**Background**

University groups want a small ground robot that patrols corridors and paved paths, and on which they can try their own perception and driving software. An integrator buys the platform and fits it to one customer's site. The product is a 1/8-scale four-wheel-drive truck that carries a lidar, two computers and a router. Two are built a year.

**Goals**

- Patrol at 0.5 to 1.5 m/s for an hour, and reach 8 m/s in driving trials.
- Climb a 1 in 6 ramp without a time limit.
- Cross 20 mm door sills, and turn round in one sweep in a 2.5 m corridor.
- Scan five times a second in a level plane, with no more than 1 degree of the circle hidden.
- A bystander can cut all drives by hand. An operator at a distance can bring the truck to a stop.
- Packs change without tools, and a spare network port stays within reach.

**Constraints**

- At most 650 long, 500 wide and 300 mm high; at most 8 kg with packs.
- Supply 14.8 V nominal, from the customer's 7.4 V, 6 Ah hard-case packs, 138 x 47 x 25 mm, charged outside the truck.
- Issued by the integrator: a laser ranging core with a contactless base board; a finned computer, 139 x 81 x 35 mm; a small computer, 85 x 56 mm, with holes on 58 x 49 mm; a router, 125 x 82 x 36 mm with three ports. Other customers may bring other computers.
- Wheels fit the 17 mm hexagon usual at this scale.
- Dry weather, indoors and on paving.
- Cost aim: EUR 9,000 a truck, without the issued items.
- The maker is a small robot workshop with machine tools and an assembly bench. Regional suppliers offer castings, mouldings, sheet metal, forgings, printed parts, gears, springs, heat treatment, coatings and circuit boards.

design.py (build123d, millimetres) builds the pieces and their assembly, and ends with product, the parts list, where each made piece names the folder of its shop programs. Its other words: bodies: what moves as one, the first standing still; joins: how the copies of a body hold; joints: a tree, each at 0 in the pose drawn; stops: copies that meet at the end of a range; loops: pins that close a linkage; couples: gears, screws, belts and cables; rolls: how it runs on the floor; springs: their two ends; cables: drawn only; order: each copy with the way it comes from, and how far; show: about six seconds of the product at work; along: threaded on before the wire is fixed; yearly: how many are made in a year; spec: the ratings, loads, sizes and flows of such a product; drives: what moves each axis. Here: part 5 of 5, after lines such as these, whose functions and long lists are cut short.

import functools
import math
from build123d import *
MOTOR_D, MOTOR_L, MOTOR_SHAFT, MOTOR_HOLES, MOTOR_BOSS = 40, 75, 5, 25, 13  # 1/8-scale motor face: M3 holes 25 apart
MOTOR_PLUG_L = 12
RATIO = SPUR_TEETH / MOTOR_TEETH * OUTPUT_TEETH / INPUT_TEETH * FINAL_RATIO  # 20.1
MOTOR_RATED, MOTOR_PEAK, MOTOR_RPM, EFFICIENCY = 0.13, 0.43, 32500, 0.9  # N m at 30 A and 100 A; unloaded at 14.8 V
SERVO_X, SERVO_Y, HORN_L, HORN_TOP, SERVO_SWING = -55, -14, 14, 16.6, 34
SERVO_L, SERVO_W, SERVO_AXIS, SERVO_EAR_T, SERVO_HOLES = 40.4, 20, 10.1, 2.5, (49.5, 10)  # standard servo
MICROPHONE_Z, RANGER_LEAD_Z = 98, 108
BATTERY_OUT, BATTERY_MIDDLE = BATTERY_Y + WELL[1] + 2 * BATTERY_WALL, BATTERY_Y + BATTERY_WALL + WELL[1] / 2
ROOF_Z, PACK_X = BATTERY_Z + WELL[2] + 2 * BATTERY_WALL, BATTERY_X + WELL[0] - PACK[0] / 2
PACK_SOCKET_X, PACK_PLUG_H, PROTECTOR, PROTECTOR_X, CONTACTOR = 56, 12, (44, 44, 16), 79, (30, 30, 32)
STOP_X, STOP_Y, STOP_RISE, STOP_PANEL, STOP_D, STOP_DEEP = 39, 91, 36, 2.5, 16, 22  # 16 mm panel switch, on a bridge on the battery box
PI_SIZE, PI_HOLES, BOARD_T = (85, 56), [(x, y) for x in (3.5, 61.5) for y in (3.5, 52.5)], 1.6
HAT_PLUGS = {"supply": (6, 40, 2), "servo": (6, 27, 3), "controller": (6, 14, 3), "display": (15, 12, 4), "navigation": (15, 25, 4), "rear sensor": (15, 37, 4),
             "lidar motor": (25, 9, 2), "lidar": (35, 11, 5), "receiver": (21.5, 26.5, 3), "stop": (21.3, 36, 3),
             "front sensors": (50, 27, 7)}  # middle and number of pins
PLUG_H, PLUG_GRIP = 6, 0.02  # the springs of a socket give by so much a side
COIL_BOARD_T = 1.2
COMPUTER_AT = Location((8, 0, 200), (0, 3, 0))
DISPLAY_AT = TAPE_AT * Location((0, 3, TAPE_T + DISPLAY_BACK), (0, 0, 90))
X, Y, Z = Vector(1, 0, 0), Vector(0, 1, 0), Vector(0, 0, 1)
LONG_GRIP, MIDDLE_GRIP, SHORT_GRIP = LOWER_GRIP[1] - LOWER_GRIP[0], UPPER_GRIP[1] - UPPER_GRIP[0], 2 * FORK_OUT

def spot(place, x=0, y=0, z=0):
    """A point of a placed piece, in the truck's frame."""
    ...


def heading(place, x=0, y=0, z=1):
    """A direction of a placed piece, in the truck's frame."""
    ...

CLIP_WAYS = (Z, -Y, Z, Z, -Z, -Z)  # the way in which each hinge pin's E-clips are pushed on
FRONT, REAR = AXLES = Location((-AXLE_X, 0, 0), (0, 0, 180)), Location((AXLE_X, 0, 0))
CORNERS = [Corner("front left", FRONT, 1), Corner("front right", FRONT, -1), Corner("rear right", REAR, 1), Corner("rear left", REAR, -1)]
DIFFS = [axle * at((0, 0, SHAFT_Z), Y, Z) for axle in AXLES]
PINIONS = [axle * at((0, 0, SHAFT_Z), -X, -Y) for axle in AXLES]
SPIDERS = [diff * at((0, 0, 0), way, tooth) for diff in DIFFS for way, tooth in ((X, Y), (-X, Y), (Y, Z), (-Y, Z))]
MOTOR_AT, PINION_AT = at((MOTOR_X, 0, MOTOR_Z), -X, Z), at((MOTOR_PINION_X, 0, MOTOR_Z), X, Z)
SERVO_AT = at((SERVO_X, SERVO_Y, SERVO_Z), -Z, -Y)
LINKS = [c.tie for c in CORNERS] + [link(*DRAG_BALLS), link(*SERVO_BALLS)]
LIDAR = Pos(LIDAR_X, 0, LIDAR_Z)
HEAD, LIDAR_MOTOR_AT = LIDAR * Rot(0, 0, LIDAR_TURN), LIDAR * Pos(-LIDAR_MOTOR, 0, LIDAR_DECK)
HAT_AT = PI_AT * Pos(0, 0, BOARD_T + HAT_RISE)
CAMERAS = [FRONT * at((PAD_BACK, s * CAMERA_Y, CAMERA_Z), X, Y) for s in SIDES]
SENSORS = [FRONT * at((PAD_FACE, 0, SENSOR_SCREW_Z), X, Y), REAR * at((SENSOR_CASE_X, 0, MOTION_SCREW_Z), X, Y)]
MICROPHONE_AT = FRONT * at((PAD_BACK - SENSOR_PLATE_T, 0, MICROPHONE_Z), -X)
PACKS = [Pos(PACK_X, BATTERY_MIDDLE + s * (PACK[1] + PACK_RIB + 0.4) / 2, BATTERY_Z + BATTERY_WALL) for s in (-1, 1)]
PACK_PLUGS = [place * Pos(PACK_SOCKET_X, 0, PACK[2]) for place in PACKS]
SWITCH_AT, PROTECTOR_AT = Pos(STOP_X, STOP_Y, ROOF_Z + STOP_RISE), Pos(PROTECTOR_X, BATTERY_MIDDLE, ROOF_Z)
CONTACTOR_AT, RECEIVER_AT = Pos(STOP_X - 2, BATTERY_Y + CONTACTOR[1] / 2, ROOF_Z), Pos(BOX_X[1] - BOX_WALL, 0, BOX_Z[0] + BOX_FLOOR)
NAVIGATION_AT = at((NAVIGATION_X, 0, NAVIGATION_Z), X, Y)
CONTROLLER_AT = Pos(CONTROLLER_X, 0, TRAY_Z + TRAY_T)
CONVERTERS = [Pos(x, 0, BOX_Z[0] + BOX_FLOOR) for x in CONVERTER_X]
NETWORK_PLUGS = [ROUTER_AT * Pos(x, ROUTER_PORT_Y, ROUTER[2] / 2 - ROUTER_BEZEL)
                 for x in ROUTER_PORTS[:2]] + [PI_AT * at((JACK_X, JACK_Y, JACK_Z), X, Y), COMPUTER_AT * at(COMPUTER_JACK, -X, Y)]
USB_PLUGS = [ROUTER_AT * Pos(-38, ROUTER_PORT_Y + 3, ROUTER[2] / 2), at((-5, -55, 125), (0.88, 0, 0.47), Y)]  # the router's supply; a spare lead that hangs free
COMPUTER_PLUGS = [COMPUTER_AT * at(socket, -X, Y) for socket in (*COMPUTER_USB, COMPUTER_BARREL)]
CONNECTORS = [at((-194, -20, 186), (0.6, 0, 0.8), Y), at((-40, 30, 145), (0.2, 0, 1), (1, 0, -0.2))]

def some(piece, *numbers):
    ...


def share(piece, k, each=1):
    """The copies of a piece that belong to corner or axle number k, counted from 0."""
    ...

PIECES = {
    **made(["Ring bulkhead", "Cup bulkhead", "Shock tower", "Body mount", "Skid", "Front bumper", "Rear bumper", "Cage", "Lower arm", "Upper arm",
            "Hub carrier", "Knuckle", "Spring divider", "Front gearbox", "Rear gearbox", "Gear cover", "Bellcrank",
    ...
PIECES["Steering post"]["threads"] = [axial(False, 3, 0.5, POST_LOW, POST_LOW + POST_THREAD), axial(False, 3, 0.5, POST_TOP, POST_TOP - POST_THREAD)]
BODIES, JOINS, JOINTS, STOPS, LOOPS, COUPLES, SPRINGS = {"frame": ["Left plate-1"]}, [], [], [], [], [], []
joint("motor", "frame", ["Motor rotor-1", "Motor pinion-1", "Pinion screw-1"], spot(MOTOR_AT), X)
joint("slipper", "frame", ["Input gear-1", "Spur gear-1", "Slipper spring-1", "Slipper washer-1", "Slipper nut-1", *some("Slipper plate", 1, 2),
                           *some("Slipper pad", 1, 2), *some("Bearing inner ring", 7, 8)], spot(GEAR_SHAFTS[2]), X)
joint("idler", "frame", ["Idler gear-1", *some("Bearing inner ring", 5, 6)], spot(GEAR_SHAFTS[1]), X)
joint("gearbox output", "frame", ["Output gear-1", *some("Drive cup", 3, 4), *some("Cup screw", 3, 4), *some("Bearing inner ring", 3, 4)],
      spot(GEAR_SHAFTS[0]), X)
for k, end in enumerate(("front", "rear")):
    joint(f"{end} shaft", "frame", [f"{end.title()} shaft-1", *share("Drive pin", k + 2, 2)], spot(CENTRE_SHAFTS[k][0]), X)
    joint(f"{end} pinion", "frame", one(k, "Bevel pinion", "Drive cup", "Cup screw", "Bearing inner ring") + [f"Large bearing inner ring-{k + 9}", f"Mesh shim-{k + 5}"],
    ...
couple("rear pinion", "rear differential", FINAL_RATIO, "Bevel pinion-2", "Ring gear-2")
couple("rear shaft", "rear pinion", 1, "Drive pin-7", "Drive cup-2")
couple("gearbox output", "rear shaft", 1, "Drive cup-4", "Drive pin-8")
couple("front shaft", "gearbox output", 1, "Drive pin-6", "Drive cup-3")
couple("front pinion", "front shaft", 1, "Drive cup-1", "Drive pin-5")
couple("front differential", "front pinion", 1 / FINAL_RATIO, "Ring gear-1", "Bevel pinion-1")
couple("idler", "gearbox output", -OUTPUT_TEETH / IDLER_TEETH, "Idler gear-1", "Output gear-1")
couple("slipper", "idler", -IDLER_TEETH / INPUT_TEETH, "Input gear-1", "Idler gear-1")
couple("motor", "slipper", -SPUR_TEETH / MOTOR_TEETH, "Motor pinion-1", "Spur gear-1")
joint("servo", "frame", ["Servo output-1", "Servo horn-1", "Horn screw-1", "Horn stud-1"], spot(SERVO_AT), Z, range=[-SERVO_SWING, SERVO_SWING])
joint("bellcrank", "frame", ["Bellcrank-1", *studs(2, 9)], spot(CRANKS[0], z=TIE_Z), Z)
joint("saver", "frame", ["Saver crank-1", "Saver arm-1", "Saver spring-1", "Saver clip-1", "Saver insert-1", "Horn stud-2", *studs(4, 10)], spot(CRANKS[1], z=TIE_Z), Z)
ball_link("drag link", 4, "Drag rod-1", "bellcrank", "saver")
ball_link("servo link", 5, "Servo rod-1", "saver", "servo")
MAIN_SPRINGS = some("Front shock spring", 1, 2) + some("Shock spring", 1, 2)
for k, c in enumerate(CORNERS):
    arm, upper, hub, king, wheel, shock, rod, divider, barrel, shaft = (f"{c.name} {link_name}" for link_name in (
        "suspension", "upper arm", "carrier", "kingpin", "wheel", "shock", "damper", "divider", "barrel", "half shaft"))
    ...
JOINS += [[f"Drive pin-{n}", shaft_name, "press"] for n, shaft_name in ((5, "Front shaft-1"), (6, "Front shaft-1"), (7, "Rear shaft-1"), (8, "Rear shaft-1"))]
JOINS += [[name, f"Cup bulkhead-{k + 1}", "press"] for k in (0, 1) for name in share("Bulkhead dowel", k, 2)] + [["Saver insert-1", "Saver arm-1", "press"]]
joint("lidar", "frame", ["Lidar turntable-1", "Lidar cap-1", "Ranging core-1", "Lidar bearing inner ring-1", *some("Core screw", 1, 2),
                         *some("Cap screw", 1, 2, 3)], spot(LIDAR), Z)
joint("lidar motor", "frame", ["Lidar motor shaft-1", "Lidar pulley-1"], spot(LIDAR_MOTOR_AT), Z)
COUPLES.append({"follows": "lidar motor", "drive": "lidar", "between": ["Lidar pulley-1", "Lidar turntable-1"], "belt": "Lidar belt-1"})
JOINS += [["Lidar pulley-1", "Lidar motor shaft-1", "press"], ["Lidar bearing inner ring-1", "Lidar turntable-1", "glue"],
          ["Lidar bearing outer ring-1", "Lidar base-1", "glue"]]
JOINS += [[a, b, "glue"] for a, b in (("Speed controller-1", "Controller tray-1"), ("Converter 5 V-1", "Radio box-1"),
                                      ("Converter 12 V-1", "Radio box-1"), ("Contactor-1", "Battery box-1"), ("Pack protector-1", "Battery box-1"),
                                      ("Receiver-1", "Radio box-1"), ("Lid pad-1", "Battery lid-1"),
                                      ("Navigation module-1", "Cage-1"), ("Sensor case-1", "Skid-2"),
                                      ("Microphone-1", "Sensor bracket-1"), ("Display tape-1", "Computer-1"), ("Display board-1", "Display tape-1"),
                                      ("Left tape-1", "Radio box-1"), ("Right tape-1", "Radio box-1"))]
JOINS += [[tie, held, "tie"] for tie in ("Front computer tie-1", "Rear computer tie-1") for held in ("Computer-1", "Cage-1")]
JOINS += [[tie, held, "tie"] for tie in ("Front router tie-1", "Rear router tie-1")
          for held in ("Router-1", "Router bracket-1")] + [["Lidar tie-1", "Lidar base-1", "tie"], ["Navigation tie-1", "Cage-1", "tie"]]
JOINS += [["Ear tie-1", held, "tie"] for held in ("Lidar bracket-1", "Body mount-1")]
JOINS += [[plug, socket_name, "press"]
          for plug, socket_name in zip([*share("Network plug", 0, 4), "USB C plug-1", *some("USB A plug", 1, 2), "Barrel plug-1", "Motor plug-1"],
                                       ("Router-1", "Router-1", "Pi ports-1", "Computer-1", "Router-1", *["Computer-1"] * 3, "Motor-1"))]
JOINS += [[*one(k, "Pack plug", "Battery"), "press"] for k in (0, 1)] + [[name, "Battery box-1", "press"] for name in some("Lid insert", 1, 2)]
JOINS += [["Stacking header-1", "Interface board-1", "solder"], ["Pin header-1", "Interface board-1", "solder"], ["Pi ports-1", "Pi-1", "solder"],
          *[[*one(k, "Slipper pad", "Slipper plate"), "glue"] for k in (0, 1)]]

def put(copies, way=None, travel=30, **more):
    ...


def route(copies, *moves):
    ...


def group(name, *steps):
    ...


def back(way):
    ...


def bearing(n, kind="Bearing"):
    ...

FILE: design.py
def link_steps(k, rod, stud_names):
    """A lock nut and a ball joint go on each end of the rod."""
    ends = zip(LINKS[k][::2], share("Link nut", k, 2), share("Ball socket", k, 2), stud_names)
    return [put(rod), *[put(copies, back(heading(end)), 12) for end, nut_name, *ball_joint in ends for copies in (nut_name, ball_joint)]]


def output_steps(k):
    """An output with its bearing, seal, pin and side gear, in the cup or the ring gear."""
    out = CORNERS[k].output
    inward = heading(out, z=-1)
    pin = [Z * 21] if k % 2 else [heading(out, 8.02, 0, 0), heading(out, z=-6), heading(out, -8.02, 0, 0), heading(out, z=-14)]  # on the cup's side, through its wall
    return [put(f"Mesh shim-{k + 1}", heading(out), 8), put(bearing(k + 1, "Case bearing"), heading(out), 8), put(f"Differential output-{k + 1}", heading(out), 18),
            put(f"Output seal-{k + 1}", inward, 20), put(f"Side gear shim-{k + 1}", inward, 20), route(f"Output pin-{k + 1}", *pin),
            put(f"Side gear-{k + 1}", inward, 20)]


def differential_steps(k):
    steps = [group(f"ring {k + 1}", put(f"Ring gear-{k + 1}"), *output_steps(2 * k))]
    for n in (2 * k, 2 * k + 1):
        steps.append(group(f"spider {n + 1}", put(f"Cross pin-{n + 1}"),
                           *[put(f"{piece}-{m + 1}", heading(SPIDERS[m]), 10) for piece in ("Spider gear", "Spider washer") for m in (2 * n, 2 * n + 1)]))
    up = heading(DIFFS[k])
    return steps + [group(f"differential {k + 1}", put(f"Differential cup-{k + 1}"), *output_steps(2 * k + 1), put(f"@spider {2 * k + 1}", up, 20),
                          put(f"@spider {2 * k + 2}", up, 20), put(f"Differential gasket-{k + 1}", up, 10),
                          put(f"@ring {k + 1}", up, 15), put(share("Case screw", k, 4), up, 16), put(f"Fill screw-{k + 1}", Z, 6)),
                    group(f"pinion {k + 1}", put(f"Bevel pinion-{k + 1}"),
                          *[put(copies, heading(PINIONS[k]), 32) for copies in (f"Mesh shim-{k + 5}", bearing(k + 9, "Large bearing"), bearing(k + 1))],
                          put(f"Drive cup-{k + 1}", heading(PINIONS[k]), 10), put(f"Cup screw-{k + 1}", Z, 6))]


def corner_groups(k):
    c, (name, n) = CORNERS[k], (CORNERS[k].name, k + 1)
    up, down, out, inward = heading(c.shock), heading(c.shock, z=-1), c.way(0, 1, 0), c.way(0, -1, 0)
    return [
        group(f"{name} cap", put(f"Shock cap-{n}"), *[put(seal, down, 12) for seal in share("Rod seal", k, 2)[::-1]]),
        group(f"{name} rod", put(f"Shock rod-{n}"), put(f"Piston-{n}", down, 12), put(f"Piston nut-{n}", down, 9)),
        group(f"{name} shock", put(f"Shock body-{n}"), put(f"@{name} rod", up, 40), put(f"Rod guide-{n}", up, 56), put(f"@{name} cap", up, 60),
              put(f"Bump rubber-{n}", up, 26), put(MAIN_SPRINGS[k], up, 115), put(f"Spring divider-{n}", up, 18), put(f"Eye nut-{n}", up, 12),
              put(f"Helper spring-{n}", up, 16), put(f"Shock eye-{n}", up, 10)),
        group(f"{name} shaft", put(f"Half shaft-{n}"), put(f"Drive pin-{n}", heading(c.barrel), 14), put(f"Joint barrel-{n}", heading(c.barrel), 12),
              put(f"Stub axle-{n}", out, 12), put(f"Joint pin-{n}", c.way(1, 0, 0), 18)),
        group(f"{name} tie rod", *link_steps(k, f"Tie rod-{n}", share("Ball stud", k, 2))),
        group(f"{name} hub", put(f"Knuckle-{n}"), put(f"Kingpin insert-{2 * n - 1}", Z, 8), put(f"Kingpin insert-{2 * n}", -Z, 8),
              put(bearing(2 * n - 1, "Large bearing"), inward, 24), put(f"Hub spacer-{n}", out, 14), put(bearing(2 * n, "Large bearing"), out, 8),
              put(f"@{name} shaft", inward, 60),
              put(f"Wheel hexagon-{n}", out, 28), put(f"Hexagon pin-{n}", Z, 20),
              route(f"Hub carrier-{n}", c.way(0, -13, 0), heading(c.half_shaft, z=125)), put(f"Kingpin-{2 * n - 1}", Z, 15), put(f"Kingpin-{2 * n}", -Z, 15),
              put(f"@{name} tie rod", -Z, 14), put(f"Stud nut-{2 * n - 1}", Z, 8)),
        group(f"{name} wheel", put(f"Tyre-{n}"), put(f"Tyre insert-{n}", out, 85), put(f"Rim-{n}", out, 75)),
    ]


def pin_steps(k, which):
    """One hinge pin of a corner, pushed in from the bumper's side, and its two E-clips."""
    c = CORNERS[k]
    pin = (share("Long pin", k) + share("Middle pin", k, 2) + share("Short pin", k, 3))[which]
    return [put(pin, c.way(1, 0, 0), (LONG_GRIP, MIDDLE_GRIP, MIDDLE_GRIP, SHORT_GRIP, SHORT_GRIP, SHORT_GRIP)[which] + 4),
            put(share("E-clip", k, 12)[2 * which:2 * which + 2], c.way(*-CLIP_WAYS[which]), 6)]


def axle_steps(k):
    axle, n = AXLES[k], k + 1
    outward, ring_side = heading(axle, 1, 0, 0), heading(axle, 0, 1, 0)
    steps = [put(f"Cup bulkhead-{n}"), put(share("Bulkhead dowel", k, 2), ring_side, 8), put(f"@pinion {n}", ring_side, 20), put(f"@differential {n}", ring_side, 45),
             put(f"Ring bulkhead-{n}", ring_side, 40), put(share("Bulkhead screw", k, 4), ring_side, 40),
             put(f"Shock tower-{n}", Z), put(share("Tower screw", k, 4), Z, 16), put(f"Pin brace-{n}", outward, 10)]
    for m in (2 * k, 2 * k + 1):
        c = CORNERS[m]
        steps += [put(f"Lower arm-{m + 1}", c.way(0, 1, 0)), *pin_steps(m, 0), put(f"Upper arm-{m + 1}", c.way(0, 1, 0)), *pin_steps(m, 1),
                  put(f"@{c.name} hub", c.way(0, 1, 0), 40), *pin_steps(m, 3), *pin_steps(m, 4)]
    steps += [put(f"Skid-{n}", -Z, 20), put(share("Skid screw", k, 4), -Z, 16), put(("@front bumper", "Rear bumper-1")[k], Z, 50),
              put(share("Bumper screw", k, 2), -Z, 16)]
    steps += [put(f"Brace screw-{m + 1}", CORNERS[m].way(0, 1, 0), 18) for m in (2 * k, 2 * k + 1)]
    for m in (2 * k, 2 * k + 1):
        steps += [route(f"@{CORNERS[m].name} shock", CORNERS[m].way(0, 6, 13), heading(axle, 30, 0, 0)), *pin_steps(m, 2), *pin_steps(m, 5)]
    steps += [put(f"Body mount-{n}", outward, 20), put(share("Body mount screw", k, 2), outward, 16)]
    if axle is FRONT:
        steps += [put(some("Post washer", 1, 2), Z, 10), put(some("Steering post", 1, 2), Z, 10), put(some("Lower post screw", 1, 2), -Z, 20),
                  put("@steering", Z, 60), route("@front shaft", X * 10, Z * -5, X * 100)]
    else:
        steps += [put("Toe bracket-1", Z, 15), put(some("Toe bracket screw", 1, 2), -Z, 24), put("@rear sensor", outward, 20)]
    return group(f"axle {n}", *steps, put(some("Stud nut", 4 * k + 2, 4 * k + 4), Z, 8))


ORDER = [
    *differential_steps(0), *differential_steps(1), *[step for k in range(4) for step in corner_groups(k)],
    group("sensor head", put("Sensor bracket-1"), put(["Colour camera-1", "Infrared camera-1"], -X, 10), put(share("Camera screw", 0, 4), X, 8),
          put("Microphone-1", X, 10)),
    group("front bumper", put("Front bumper-1"), put("@sensor head", X, 25), put(some("Sensor bracket screw", 1, 2), X, 15),
          put("Ultrasonic ranger-1", -X, 20), put(some("Sensor screw", 1, 2), -X, 9)),
    group("rear sensor", put("Sensor case-1"), put("Motion sensor-1", X, 20), put(some("Sensor screw", 3, 4), X, 9)),
    group("drag link", *link_steps(4, "Drag rod-1", some("Ball stud", 9, 10))),
    group("servo link", *link_steps(5, "Servo rod-1", some("Horn stud", 2, 1)), put("Servo horn-1", Z, 8)),
    group("saver", put("Saver crank-1"), put("Saver arm-1", Z, 25), put("Saver insert-1", Z, 8), put("Saver spring-1", Z, 20), put("Saver clip-1", -X, 12),
          put("@servo link", Z, 14)),
    group("steering", put("@drag link"), put("Bellcrank-1", Z, 15), put("@saver", Z, 15), put(some("Stud nut", 9, 10), Z, 8)),
    group("front shaft", put("Front shaft-1"), put(some("Drive pin", 5, 6), Z, 14)),
    axle_steps(0), axle_steps(1),
    *[group(f"slipper plate {n}", put(f"Slipper plate-{n}"), put(f"Slipper pad-{n}", way, 5)) for n, way in ((1, X), (2, -X))],
    group("gearbox", put("Front gearbox-1"), *[put(bearing(n), X, 15) for n in (3, 5, 7)],
          *[put(name, X, 25) for name in ("Output gear-1", "Input gear-1", "Idler gear-1")], *[put(bearing(n), X, 48) for n in (4, 6, 8)],
          put("Rear gearbox-1", X, 55), put(share("Gearbox screw", 0, 4), X, 18),
          put("Drive cup-3", -X, 12), put("Drive cup-4", X, 12), put(some("Cup screw", 3, 4), Z, 6),
          *[put(name, X, 42) for name in ("@slipper plate 1", "Spur gear-1", "@slipper plate 2", "Slipper spring-1", "Slipper washer-1", "Slipper nut-1")]),
    group("rear shaft", put("Rear shaft-1"), put(some("Drive pin", 7, 8), Z, 14)),
    group("motor", put("Motor mount-1"), put(["Motor-1", "Motor rotor-1"], X, 30), put(some("Motor screw", 1, 2), -X, 14),
          put("Motor pinion-1", -X, 20), put("Pinion screw-1", Z, 6), put("Motor plug-1", X, 8)),
    group("controller", put("Controller tray-1"), put("Speed controller-1", Z, 40)),
    group("radio box", put("Radio box-1"), put(["Servo-1", "Servo output-1"], Z, 40), put(share("Servo screw", 0, 4), Z, 12),
          put(["Converter 5 V-1", "Converter 12 V-1", "Receiver-1"], Z, 35)),
    group("battery lid", put("Battery lid-1"), put("Lid pad-1", X, 10)),
    group("battery box", put("Battery box-1"), put(some("Lid insert", 1, 2), -X, 8), put("Stop switch-1", Z, 30), route("Stop nut-1", Z * -24.5, Y * 30),
          put("Contactor-1", -Y, 10), put("Pack protector-1", Z, 10)),
    group("interface", put("Interface board-1"), put("Stacking header-1", -Z, 10), put("Pin header-1", Z, 10)),
    group("Pi", put("Pi tray-1"), put(["Pi-1", "Pi ports-1"], Z, 10), put(share("Pi screw", 0, 4), -Z, 14), put(share("Spacer", 0, 4), Z, 10),
          put("@interface", Z, 15), put(share("Board screw", 0, 4), Z, 8)),
    group("lidar head", put("Lidar turntable-1"), put("Ranging core-1", Z, 16), put(some("Core screw", 1, 2), Z, 9)),
    group("lidar", put("Lidar base-1"), put(bearing(1, "Lidar bearing"), Z, 20), put(["Lidar motor-1", "Lidar motor shaft-1"], -Z, 25),
          put(some("Lidar motor screw", 1, 2), Z, 8),
          put("Lidar pulley-1", Z, 8), put("@lidar head", Z, 20), put("Lidar base board-1", -Z, 15), put(some("Coil screw", 1, 2), -Z, 9),
          put("Lidar belt-1", in_place="wound"), put("Lidar cap-1", Z, 25), put(some("Cap screw", 1, 2, 3), Z, 12)),  # the belt goes over the head before its cap
    group("computer", put("Computer-1"), put("Display tape-1", Z, 10), put(["Display board-1", "Display bezel-1", "Display glass-1"], Z, 10)),

    # The drive line is joined in the open. Then the left plate goes on the axles' pegs, all else on it, and the right plate closes the frame
    put("@gearbox"), put("@axle 1", -X, 20), put("@rear shaft", X, 15), put("@axle 2", X, 20),
    route("Left plate-1", Y * -4, Z * 35, Y * -170), put(some("Plate screw", *range(1, 17, 2)), -Y, 16),
    route("@motor", X * 19, Z * 60), put(some("Mount screw", 1, 2), -Y, 12), put("Gear cover-1", Z, 65), put(some("Cover screw", 1, 2), X, 18),
    route("@controller", Z * 3, Y * 80), put("Router bracket-1", -Y, 15), put(share("Tray screw", 0, 4), -Y, 30),
    put(some("Post washer", 3, 4), Z, 10), put("@radio box", Z, 110), put(some("Plate screw", 17, 19), -Y, 16),
    put(some("Upper post screw", 1, 2), Z, 14), put("Horn screw-1", -Z, 10),
    route("Right plate-1", Y * 4, Z * 35, Y * 170), put(some("Plate screw", *range(2, 21, 2)), Y, 16), put(some("Mount screw", 3, 4), Y, 12),
    put("Cage-1", Z, 110), put("Cage screw-1", -Y, 18), put("Cage screw-2", Y, 18), put(some("Cage screw", 3, 4), -X, 18),
    put("@battery box", Y, 15), put(share("Tray screw", 1, 4), Y, 75),
    put("Battery-1", -X, 142), put("Battery-2", -X, 142), put("@battery lid", -X, 10), put(some("Lid screw", 1, 2), -X, 10),
    put(some("Pack plug", 1, 2), Z, 15),
    put("Lidar bracket-1", X, 20), put(some("Lidar bracket screw", 1, 2), X, 30), route("@Pi", Z * 2, X * 2, Z * 10, Y * 110), put(some("Pi tray screw", 1, 2, 3), Z, 15),
    put("@lidar", Z, 15), put(share("Lidar screw", 0, 4), Z, 15), put(["Lidar tie-1", "Ear tie-1"], in_place="tied"),
    put("@computer", -Y, 95), put(["Front computer tie-1", "Rear computer tie-1"], in_place="tied"), put("Router-1", -Y, 20),
    put(["Front router tie-1", "Rear router tie-1"], in_place="tied"),
    *[put(f"Network plug-{k + 1}", heading(place), 16) for k, place in enumerate(NETWORK_PLUGS[:3])],
    route([*some("USB A plug", 1, 2), "Barrel plug-1"], heading(COMPUTER_AT, -42, 0, 0), Z * 70),
    route("Network plug-4", heading(COMPUTER_AT, -42, 0, 0), Z * 60), put("USB C plug-1", Z, 8), route("USB C plug-2", X * -15, Y * -60),
    put("Wire connector-1", -Y, 60), put("Wire connector-2", Z, 120), put(["Left tape-1", "Right tape-1"], in_place="wound"),
    route("Navigation module-1", X * 2, Z * 50), put("Navigation tie-1", in_place="tied"),
    *[step for k, c in enumerate(CORNERS) for step in (put(f"@{c.name} wheel", c.way(0, 1, 0), 70), put(f"Wheel nut-{k + 1}", c.way(0, 1, 0), 15))],
]


# ---- Leads: single cores, flat leads of several, and round sheathed cables with all their cores inside
# The small crimp housings at the ends of the signal leads are not drawn
# The speed controller's lead is crimped into a Micro-Fit plug and the receiver's into a JST ZH, so that neither fits the servo's pins

def lead(d, finish, start, *rest):
    """A lead on the frame. Each end is a point and the way out of its terminal; between them it runs smoothly through points."""
    *between, end = rest
    points = [Vector(start[0]), *map(Vector, between), Vector(end[0])]
    ways = [Vector(start[1]), *[(b - a).normalized() + (c - b).normalized() for a, b, c in zip(points, points[1:], points[2:])], -Vector(end[1])]
    return {"d": d, "finish": finish, "through": [["frame", [round(v, 2) for v in p], [round(v, 3) for v in way.normalized()]] for p, way in zip(points, ways)]}


def flat_lead(d, finishes, *way_points):
    """Single cores side by side."""
    middle, across_it = lead(d, None, *way_points)["through"], [Y]
    for body, p, way in middle:
        across_it.append((across_it[-1] - Vector(way) * across_it[-1].dot(Vector(way))).normalized())
    return [{"d": d, "finish": finish, "through": [[body, [round(v, 2) for v in Vector(p) + side * d * (k - (len(finishes) - 1) / 2)], way]
                                                   for (body, p, way), side in zip(middle, across_it[1:])]}
            for k, finish in enumerate(finishes)]


def terminal(place, x=0, y=0, z=0, way=Z):
    return spot(place, x, y, z), heading(place, *way)


def on_pack(k, x):
    """Plus is at -5.5 and minus at 5.5, with the cell tap between them."""
    return terminal(PACK_PLUGS[k], x, 0, PACK_PLUG_H)


def on_protector(x, y):
    return terminal(PROTECTOR_AT, x, y, PROTECTOR[2])


def arch(start, end):
    """A lead that rises from one terminal and comes down on a higher one in a half circle."""
    a, b = Vector(start[0]), Vector(end[0])
    middle, half = Vector((a.X + b.X) / 2, (a.Y + b.Y) / 2, b.Z), Vector(a.X - b.X, a.Y - b.Y, 0) / 2
    return [start, *[middle + half * math.cos(math.radians(t)) + Z * half.length * math.sin(math.radians(t)) for t in range(0, 180, 30)], end]


def phase(y, motor_y):
    """From the back of the speed controller round to the motor's plug."""
    start, end = on_controller(y, 28), terminal(MOTOR_AT, 10, motor_y, -MOTOR_L - MOTOR_PLUG_L, -Z)
    r, x = (end[0][2] - start[0][2]) / 2, end[0][0] - 2
    return [start, *[(x + r * math.sin(math.radians(t)), y + (end[0][1] - y) * (t / 180) ** 2, start[0][2] + r - r * math.cos(math.radians(t)))
                     for t in range(30, 180, 30)], end]


def on_controller(y, z):
    return terminal(CONTROLLER_AT, 28, y, z, X)


def on_converter(k, x, y):
    return terminal(CONVERTERS[k], x, y, 14)


def from_board(plug):
    return terminal(HAT_AT, *HAT_PLUGS[plug][:2], BOARD_T + PLUG_H)


def loom(plug, k):
    """Lead number k of those that leave the interface board over its right edge and run back to the right post."""
    x, y, z = from_board(plug)[0]
    column, row = divmod(k, 3)
    return [from_board(plug), (x, y + 10 + 5 * column, z + 10 + 5 * column), (x + 3, y + 22 + 13 * column, z - 2),
            (x + 14, 74 + 4 * column, 163 - 4 * row), (-82, 63 + 4 * column, 146 - 4 * row)]


def past_post(k):
    column, row = divmod(k, 3)
    return [(-60, 43 + 4 * column, 149 - 4 * row), (-34, 45 + 4 * column, 151 - 4 * row), (-5, 51 + 4 * column, 146 - 4 * row)]


YELLOW, RED_LEAD, ORANGE_LEAD, BLACK_LEAD, WHITE_LEAD = "#f2dc1e plastic", "#b8281e plastic", "#c8502a plastic", "black rubber", "#e6d2c4 plastic"
POWER_D = 6.3
PAIR, FOUR = (RED_LEAD, BLACK_LEAD), (RED_LEAD, YELLOW, ORANGE_LEAD, BLACK_LEAD)
CABLES = [
    # traction, in 8 AWG: packs, protector (which puts them in series), contactor, controller, motor
    *[lead(d, finish, *arch(on_pack(k, x), on_protector(-12.5 - x, spot(PACKS[k])[1] - BATTERY_MIDDLE)))
      for k in (0, 1) for d, finish, x in ((POWER_D, RED_LEAD, -5.5), (2.4, BLACK_LEAD, 0), (POWER_D, BLACK_LEAD, 5.5))],
    lead(POWER_D, RED_LEAD, terminal(PROTECTOR_AT, -22, -10, 8, -X), terminal(CONTACTOR_AT, 15, 3.5, 8, X)),
    lead(POWER_D, RED_LEAD, terminal(CONTACTOR_AT, 8, -15, 16, -Y), (46.5, 34.5, 127.8), (50.5, 25.3, 118.5), terminal(CONTROLLER_AT, -24, 21.8, 34)),
    lead(POWER_D, BLACK_LEAD, terminal(PROTECTOR_AT, -3, -22, 11, -Y), (76, 44, 126), (76, 33, 123), (76, 24.9, 114.8), terminal(CONTROLLER_AT, -2, 21.8, 34)),
    *[lead(POWER_D, RED_LEAD, *phase(y, motor_y)) for y, motor_y in ((-18, -8), (-10.5, 0), (11, 8))],
    lead(2.4, BLACK_LEAD, on_controller(19, 28), (120, 19, 106), (122, 18, 124), terminal(MOTOR_AT, -5, 14, -MOTOR_L, -Z)),
    # the contactor's coil: from the protector's 10 A fuse through the stop switch, and on to the interface board
    lead(1.2, RED_LEAD, terminal(PROTECTOR_AT, -22, STOP_Y - BATTERY_MIDDLE, 5, -X), (STOP_X + 8, STOP_Y, ROOF_Z + 5), terminal(SWITCH_AT, 3, 0, -STOP_DEEP - 4, -Z)),
    *[lead(1.2, finish, terminal(SWITCH_AT, x, 0, -STOP_DEEP - 4, -Z), (STOP_X + x, STOP_Y - 5, ROOF_Z + 5), terminal(CONTACTOR_AT, 2 + x, 15, 5, Y))
      for x, finish in ((-3.5, RED_LEAD), (-1.5, WHITE_LEAD), (0.5, BLACK_LEAD))],
    lead(2.4, BLACK_LEAD, *loom("stop", 6), *past_post(6)[:2], (-5, 64, 138), terminal(CONTACTOR_AT, -15, 4, 16, -X)),
    # supplies of the electronics
    *flat_lead(2.2, PAIR, on_protector(-19, 0), (55, 70, 150), (36, 64, 154), (12, 60, 150), (-12, 60, 153), (-34, 41, 158), (-52, 26, 152), (-68, 14, 138),
               (-78, 14, 125), on_converter(0, 6, 14)),
    *flat_lead(1.8, PAIR, on_converter(0, -4, 0), (-100, 0, 123), on_converter(1, 4, 0)),
    *flat_lead(1.5, PAIR, on_converter(1, 0, -14), (-104, -14, 128), (-70, -18, 137), (-45, -22, 143), (-30, -24, 166), (-25, -22, 196),
               (-26, -19, 226), (-28, -8, 245), (-31, 10, 250), (-34, 21, 237), (-29, 22, 218), terminal(COMPUTER_PLUGS[2], z=20)),
    lead(3, BLACK_LEAD, on_converter(0, 6, -8), (-68, -9, 134), (-30, -14, 138), (0, -24, 152), (20, -34, 166), (30, -48, 180), (33, -62, 180),
         terminal(USB_PLUGS[0], z=21)),
    *flat_lead(1.6, PAIR, *loom("supply", 0)[:3], (-100, 76, 158), (-103, 58, 139), (-102, 24, 135), on_converter(0, -7, 12)),
    *flat_lead(1.2, (ORANGE_LEAD, BLACK_LEAD), terminal(LIDAR, 5, -5, -COIL_BOARD_T, -Z), (-134, -8, 216), (-143, -20, 207), (-144, -26, 192),
               (-135, -31, 172), (-122, -33, 148), (-106, -31, 131), (-92, -28, 127), (-84, -21, 121), on_converter(0, 0, -19)),
    # signals
    *flat_lead(1.2, (WHITE_LEAD, *PAIR), *loom("servo", 1), (-62, 52, 133), (-49, 38, 130), (-53, 23, 127),
               terminal(SERVO_AT, SERVO_AXIS - SERVO_L, 0, -23, -X)),
    lead(2.4, BLACK_LEAD, *loom("controller", 2), *past_post(2), (18, 48, 137), (38, 35, 138), (62, 32, 137), (84, 25, 124), terminal(CONTROLLER_AT, 12, 21.8, 34)),
    *flat_lead(1, (WHITE_LEAD, *PAIR), *loom("receiver", 7), (-58, 58, 131), (-40, 40, 128), (-37, 18, 128), terminal(RECEIVER_AT, -4, 8, 21)),
    lead(3.4, BLACK_LEAD, *loom("display", 3), *past_post(3), (36, 40, 162), (62, 10, 178), (78, -22, 174), (64, -42, 174), (34, -49, 203),
         (11, -48, 230), (-4, -38, 246), (-10, -18, 254), (-10, 5, 256), (-4, 22, 258), (10, 32, 255), (26, 44, 243),
         (60, 48, 236), (94, 52, 231), (107, 42, 226.5), terminal(DISPLAY_AT, 20.75, 0, -5, X)),
    lead(2.4, BLACK_LEAD, *loom("navigation", 4), *past_post(4), (20, 50, 151), (60, 50, 158), (120, 50, 178), (150, 44, 208), (158, 32, 226),
         terminal(NAVIGATION_AT, 18, 10, 2, X)),
    lead(3.4, BLACK_LEAD, *loom("rear sensor", 5), *past_post(5), (18, 44, 144), (48, 38, 153), (84, 6, 168), (98, -32, 160), (114, -50, 155), (139, -62, 164),
         (161, -74, 176), (183, -84, 180), (210, -94, 171), (244, -102, 141), (260, -106, 116), (250, -106, 99),
         (224, -100, 102), (204, -90, 114), (199, -74, 134), (204, -54, 146), (214, -42, 134), (228, -50, 106), (244, -48, 86), (253, -35, 75),
         (254.25, -30, 61), (259, -19, 47), terminal(SENSORS[1], -12, -14, 0, -Z)),
    lead(2.4, BLACK_LEAD, terminal(LIDAR, 5, 5, -COIL_BOARD_T, -Z), (-129, 9, 210), from_board("lidar")),
    *flat_lead(1.2, PAIR, terminal(LIDAR_MOTOR_AT, -8, 0, -14.8, -Z), (-199, 6, 213), (-188, 22, 204), (-168, 29, 203), (-148, 30, 205),
               (-135, 27, 202), from_board("lidar motor")),
    *flat_lead(0.8, FOUR, terminal(CAMERAS[0], 0, 7, 0, -Z), (-228, -20, 139), (-212, -25, 161), (-202, -22, 176), terminal(CONNECTORS[0], -2, 0, -4, -Z)),
    *flat_lead(0.8, FOUR, terminal(SENSORS[0], 0, 2.5, 0.8, Y), (-257, 0, 106), (-249, 0, RANGER_LEAD_Z), (-238, 0, RANGER_LEAD_Z),
               (-229, -7, 116), (-222, -19, 137), (-212, -23, 162),
               (-202, -20, 176), terminal(CONNECTORS[0], 0, 0, -4, -Z)),
    *flat_lead(0.8, (WHITE_LEAD, *PAIR), terminal(MICROPHONE_AT, z=6.4), (-226, -6, 106), (-223, -18, 130), (-211, -21, 161), (-202, -18, 176),
               terminal(CONNECTORS[0], 2, 0, -4, -Z)),
    lead(2.4, BLACK_LEAD, terminal(CONNECTORS[0], z=4), (-184, -24, 199), (-170, -29, 203), (-152, -32, 204), (-132, -28, 207), (-112, -10, 206),
         from_board("front sensors")),
    lead(3, WHITE_LEAD, terminal(CAMERAS[1], 0, 7, 0, -Z), (-222, 14, 131), (-195, 8, 128), (-165, 5, 131), (-135, 8, 139), (-95, 6, 142),
         (-66, 6, 137), (-46, 22, 134), terminal(CONNECTORS[1], z=-4, way=-Z)),
    lead(3, WHITE_LEAD, terminal(CONNECTORS[1], z=4), (-37, 27, 176), (-32, 16, 200), terminal(COMPUTER_PLUGS[1], z=20)),
    lead(3, BLACK_LEAD, terminal(USB_PLUGS[1], z=1), spot(USB_PLUGS[1], z=21), (28, -50, 146), (34, -38, 166), (20, -20, 180), (-12, -12, 184),
         (-28, -9, 197), terminal(COMPUTER_PLUGS[0], z=20)),
    # network
    lead(4.8, YELLOW, terminal(NETWORK_PLUGS[2], z=29), (-92, -76, 158), (-72, -68, 144), (-56, -42, 134), (-40, -26, 130), (-20, -25, 133),
         (-4, -33, 146), (4, -46, 154), (18, -54, 165), (36, -63, 184), (56, -70, 192), terminal(NETWORK_PLUGS[0], z=29)),
    lead(4.8, YELLOW, terminal(NETWORK_PLUGS[3], z=29), (-41, -20, 213), (-48, -35, 196), (-42, -46, 182), (-26, -53, 174), (-2, -57, 174),
         (26, -64, 188), (50, -68, 199), (72, -72, 198), terminal(NETWORK_PLUGS[1], z=29)),
]

LEVEL = {f"{c.name} suspension": 0 for c in CORNERS}

product = {
    "name": "Autonomous RC car research platform",
    "yearly": 2,
    "pieces": PIECES,
    "bodies": BODIES,
    "joins": JOINS,
    "joints": JOINTS,
    "stops": STOPS,
    "loops": LOOPS,
    "couples": COUPLES,
    "springs": SPRINGS,
    "rolls": {"along": [-1, 0, 0], "wheels": [[f"{c.name} wheel", f"Tyre-{k + 1}"] for k, c in enumerate(CORNERS)], "driven_by": "rear left wheel"},
    "drives": [  # the one motor drives all four wheels; its torque is that of both axles, stated at the rear one
        {"joint": "rear differential", "by": ["Motor-1", "Motor rotor-1"], "rated": round(MOTOR_RATED * RATIO * EFFICIENCY, 2),
         "peak": round(MOTOR_PEAK * RATIO * EFFICIENCY, 1), "speed": round(6 * MOTOR_RPM / RATIO, -2)},
        {"joint": "servo", "by": ["Servo-1", "Servo output-1"], "rated": 0.7, "peak": 2, "speed": 375},
        {"joint": "lidar", "by": ["Lidar motor-1", "Lidar motor shaft-1"], "rated": 0.004, "peak": 0.015, "speed": 1800},
    ],
    # Supply rails
    #   14.8 V (16.8 V charged), 100 A: two packs in series, through the protector's main fuse and the contactor, to the speed controller; three phases and
    #   the Hall lead to the motor. The protector watches each cell and each pack's heat. The packs are unplugged to switch everything off, and are charged outside.
    #   6 V, 5 A: the speed controller, through its signal lead and a 3 A fuse on the interface board, to the steering servo and the lidar's motor.
    #   12 V, 3 A: converter on the protector's 10 A fuse, to the finned computer; colour camera on its USB.
    #   5 V, 8 A: converter on the same fuse, with one fused outlet each for router, lidar base board and interface board, which feeds the Pi through the
    #   stacking header. The lidar's data lead carries no supply.
    #   Contactor's coil, 12 V, 0.2 A: from the same fuse through one contact of the stop switch to dropping resistors and a transistor on the interface board.
    #   The stop switch thus cuts all three drives; its second contact tells the board, which stays off until it is armed again by radio.
    #   Remote stop: when the operator lets go of the transmitter's dead man's switch or the link is lost, the board overrides the Pi, brakes with the
    #   speed controller while it still steers, and then opens the contactor.
    #   Interface board: pulses for controller and servo, transistor for the lidar's motor, and plugs for receiver, stop, lidar data, display, navigation module,
    #   motion sensor, and the sensor head (ranger, infrared camera, microphone). The lidar's head takes power by induction and answers by light.
    "cables": CABLES,
    "order": ORDER,
    "show": [
        {"move": {**LEVEL, "servo": 0, "rear differential": -270, "lidar": 540}, "seconds": 1.2, "steady": True},
        {"move": {**LEVEL, "servo": SERVO_SWING, "lidar": 900}, "seconds": 0.8, "steady": True},
        {"move": {**LEVEL, "servo": -SERVO_SWING, "lidar": 1440}, "seconds": 1.2, "steady": True},
        {"move": {**LEVEL, "servo": 0, "lidar": 1800}, "seconds": 0.8, "steady": True},
        {"move": {**LEVEL, "servo": 0, "front left suspension": 14, "front right suspension": 14, "rear differential": -360, "lidar": 2070},
         "seconds": 0.6, "steady": True},
        {"move": {**LEVEL, "servo": 0, "rear left suspension": 14, "rear right suspension": 14, "rear differential": -520, "lidar": 2430},
         "seconds": 0.8, "steady": True},
        {"move": {**LEVEL, "servo": 0, "rear differential": -630, "lidar": 2700}, "seconds": 0.6, "steady": True},
    ],
    "spec": {"grams": 7100, "size": [565, 428, 272], "volts": 14.8},
}
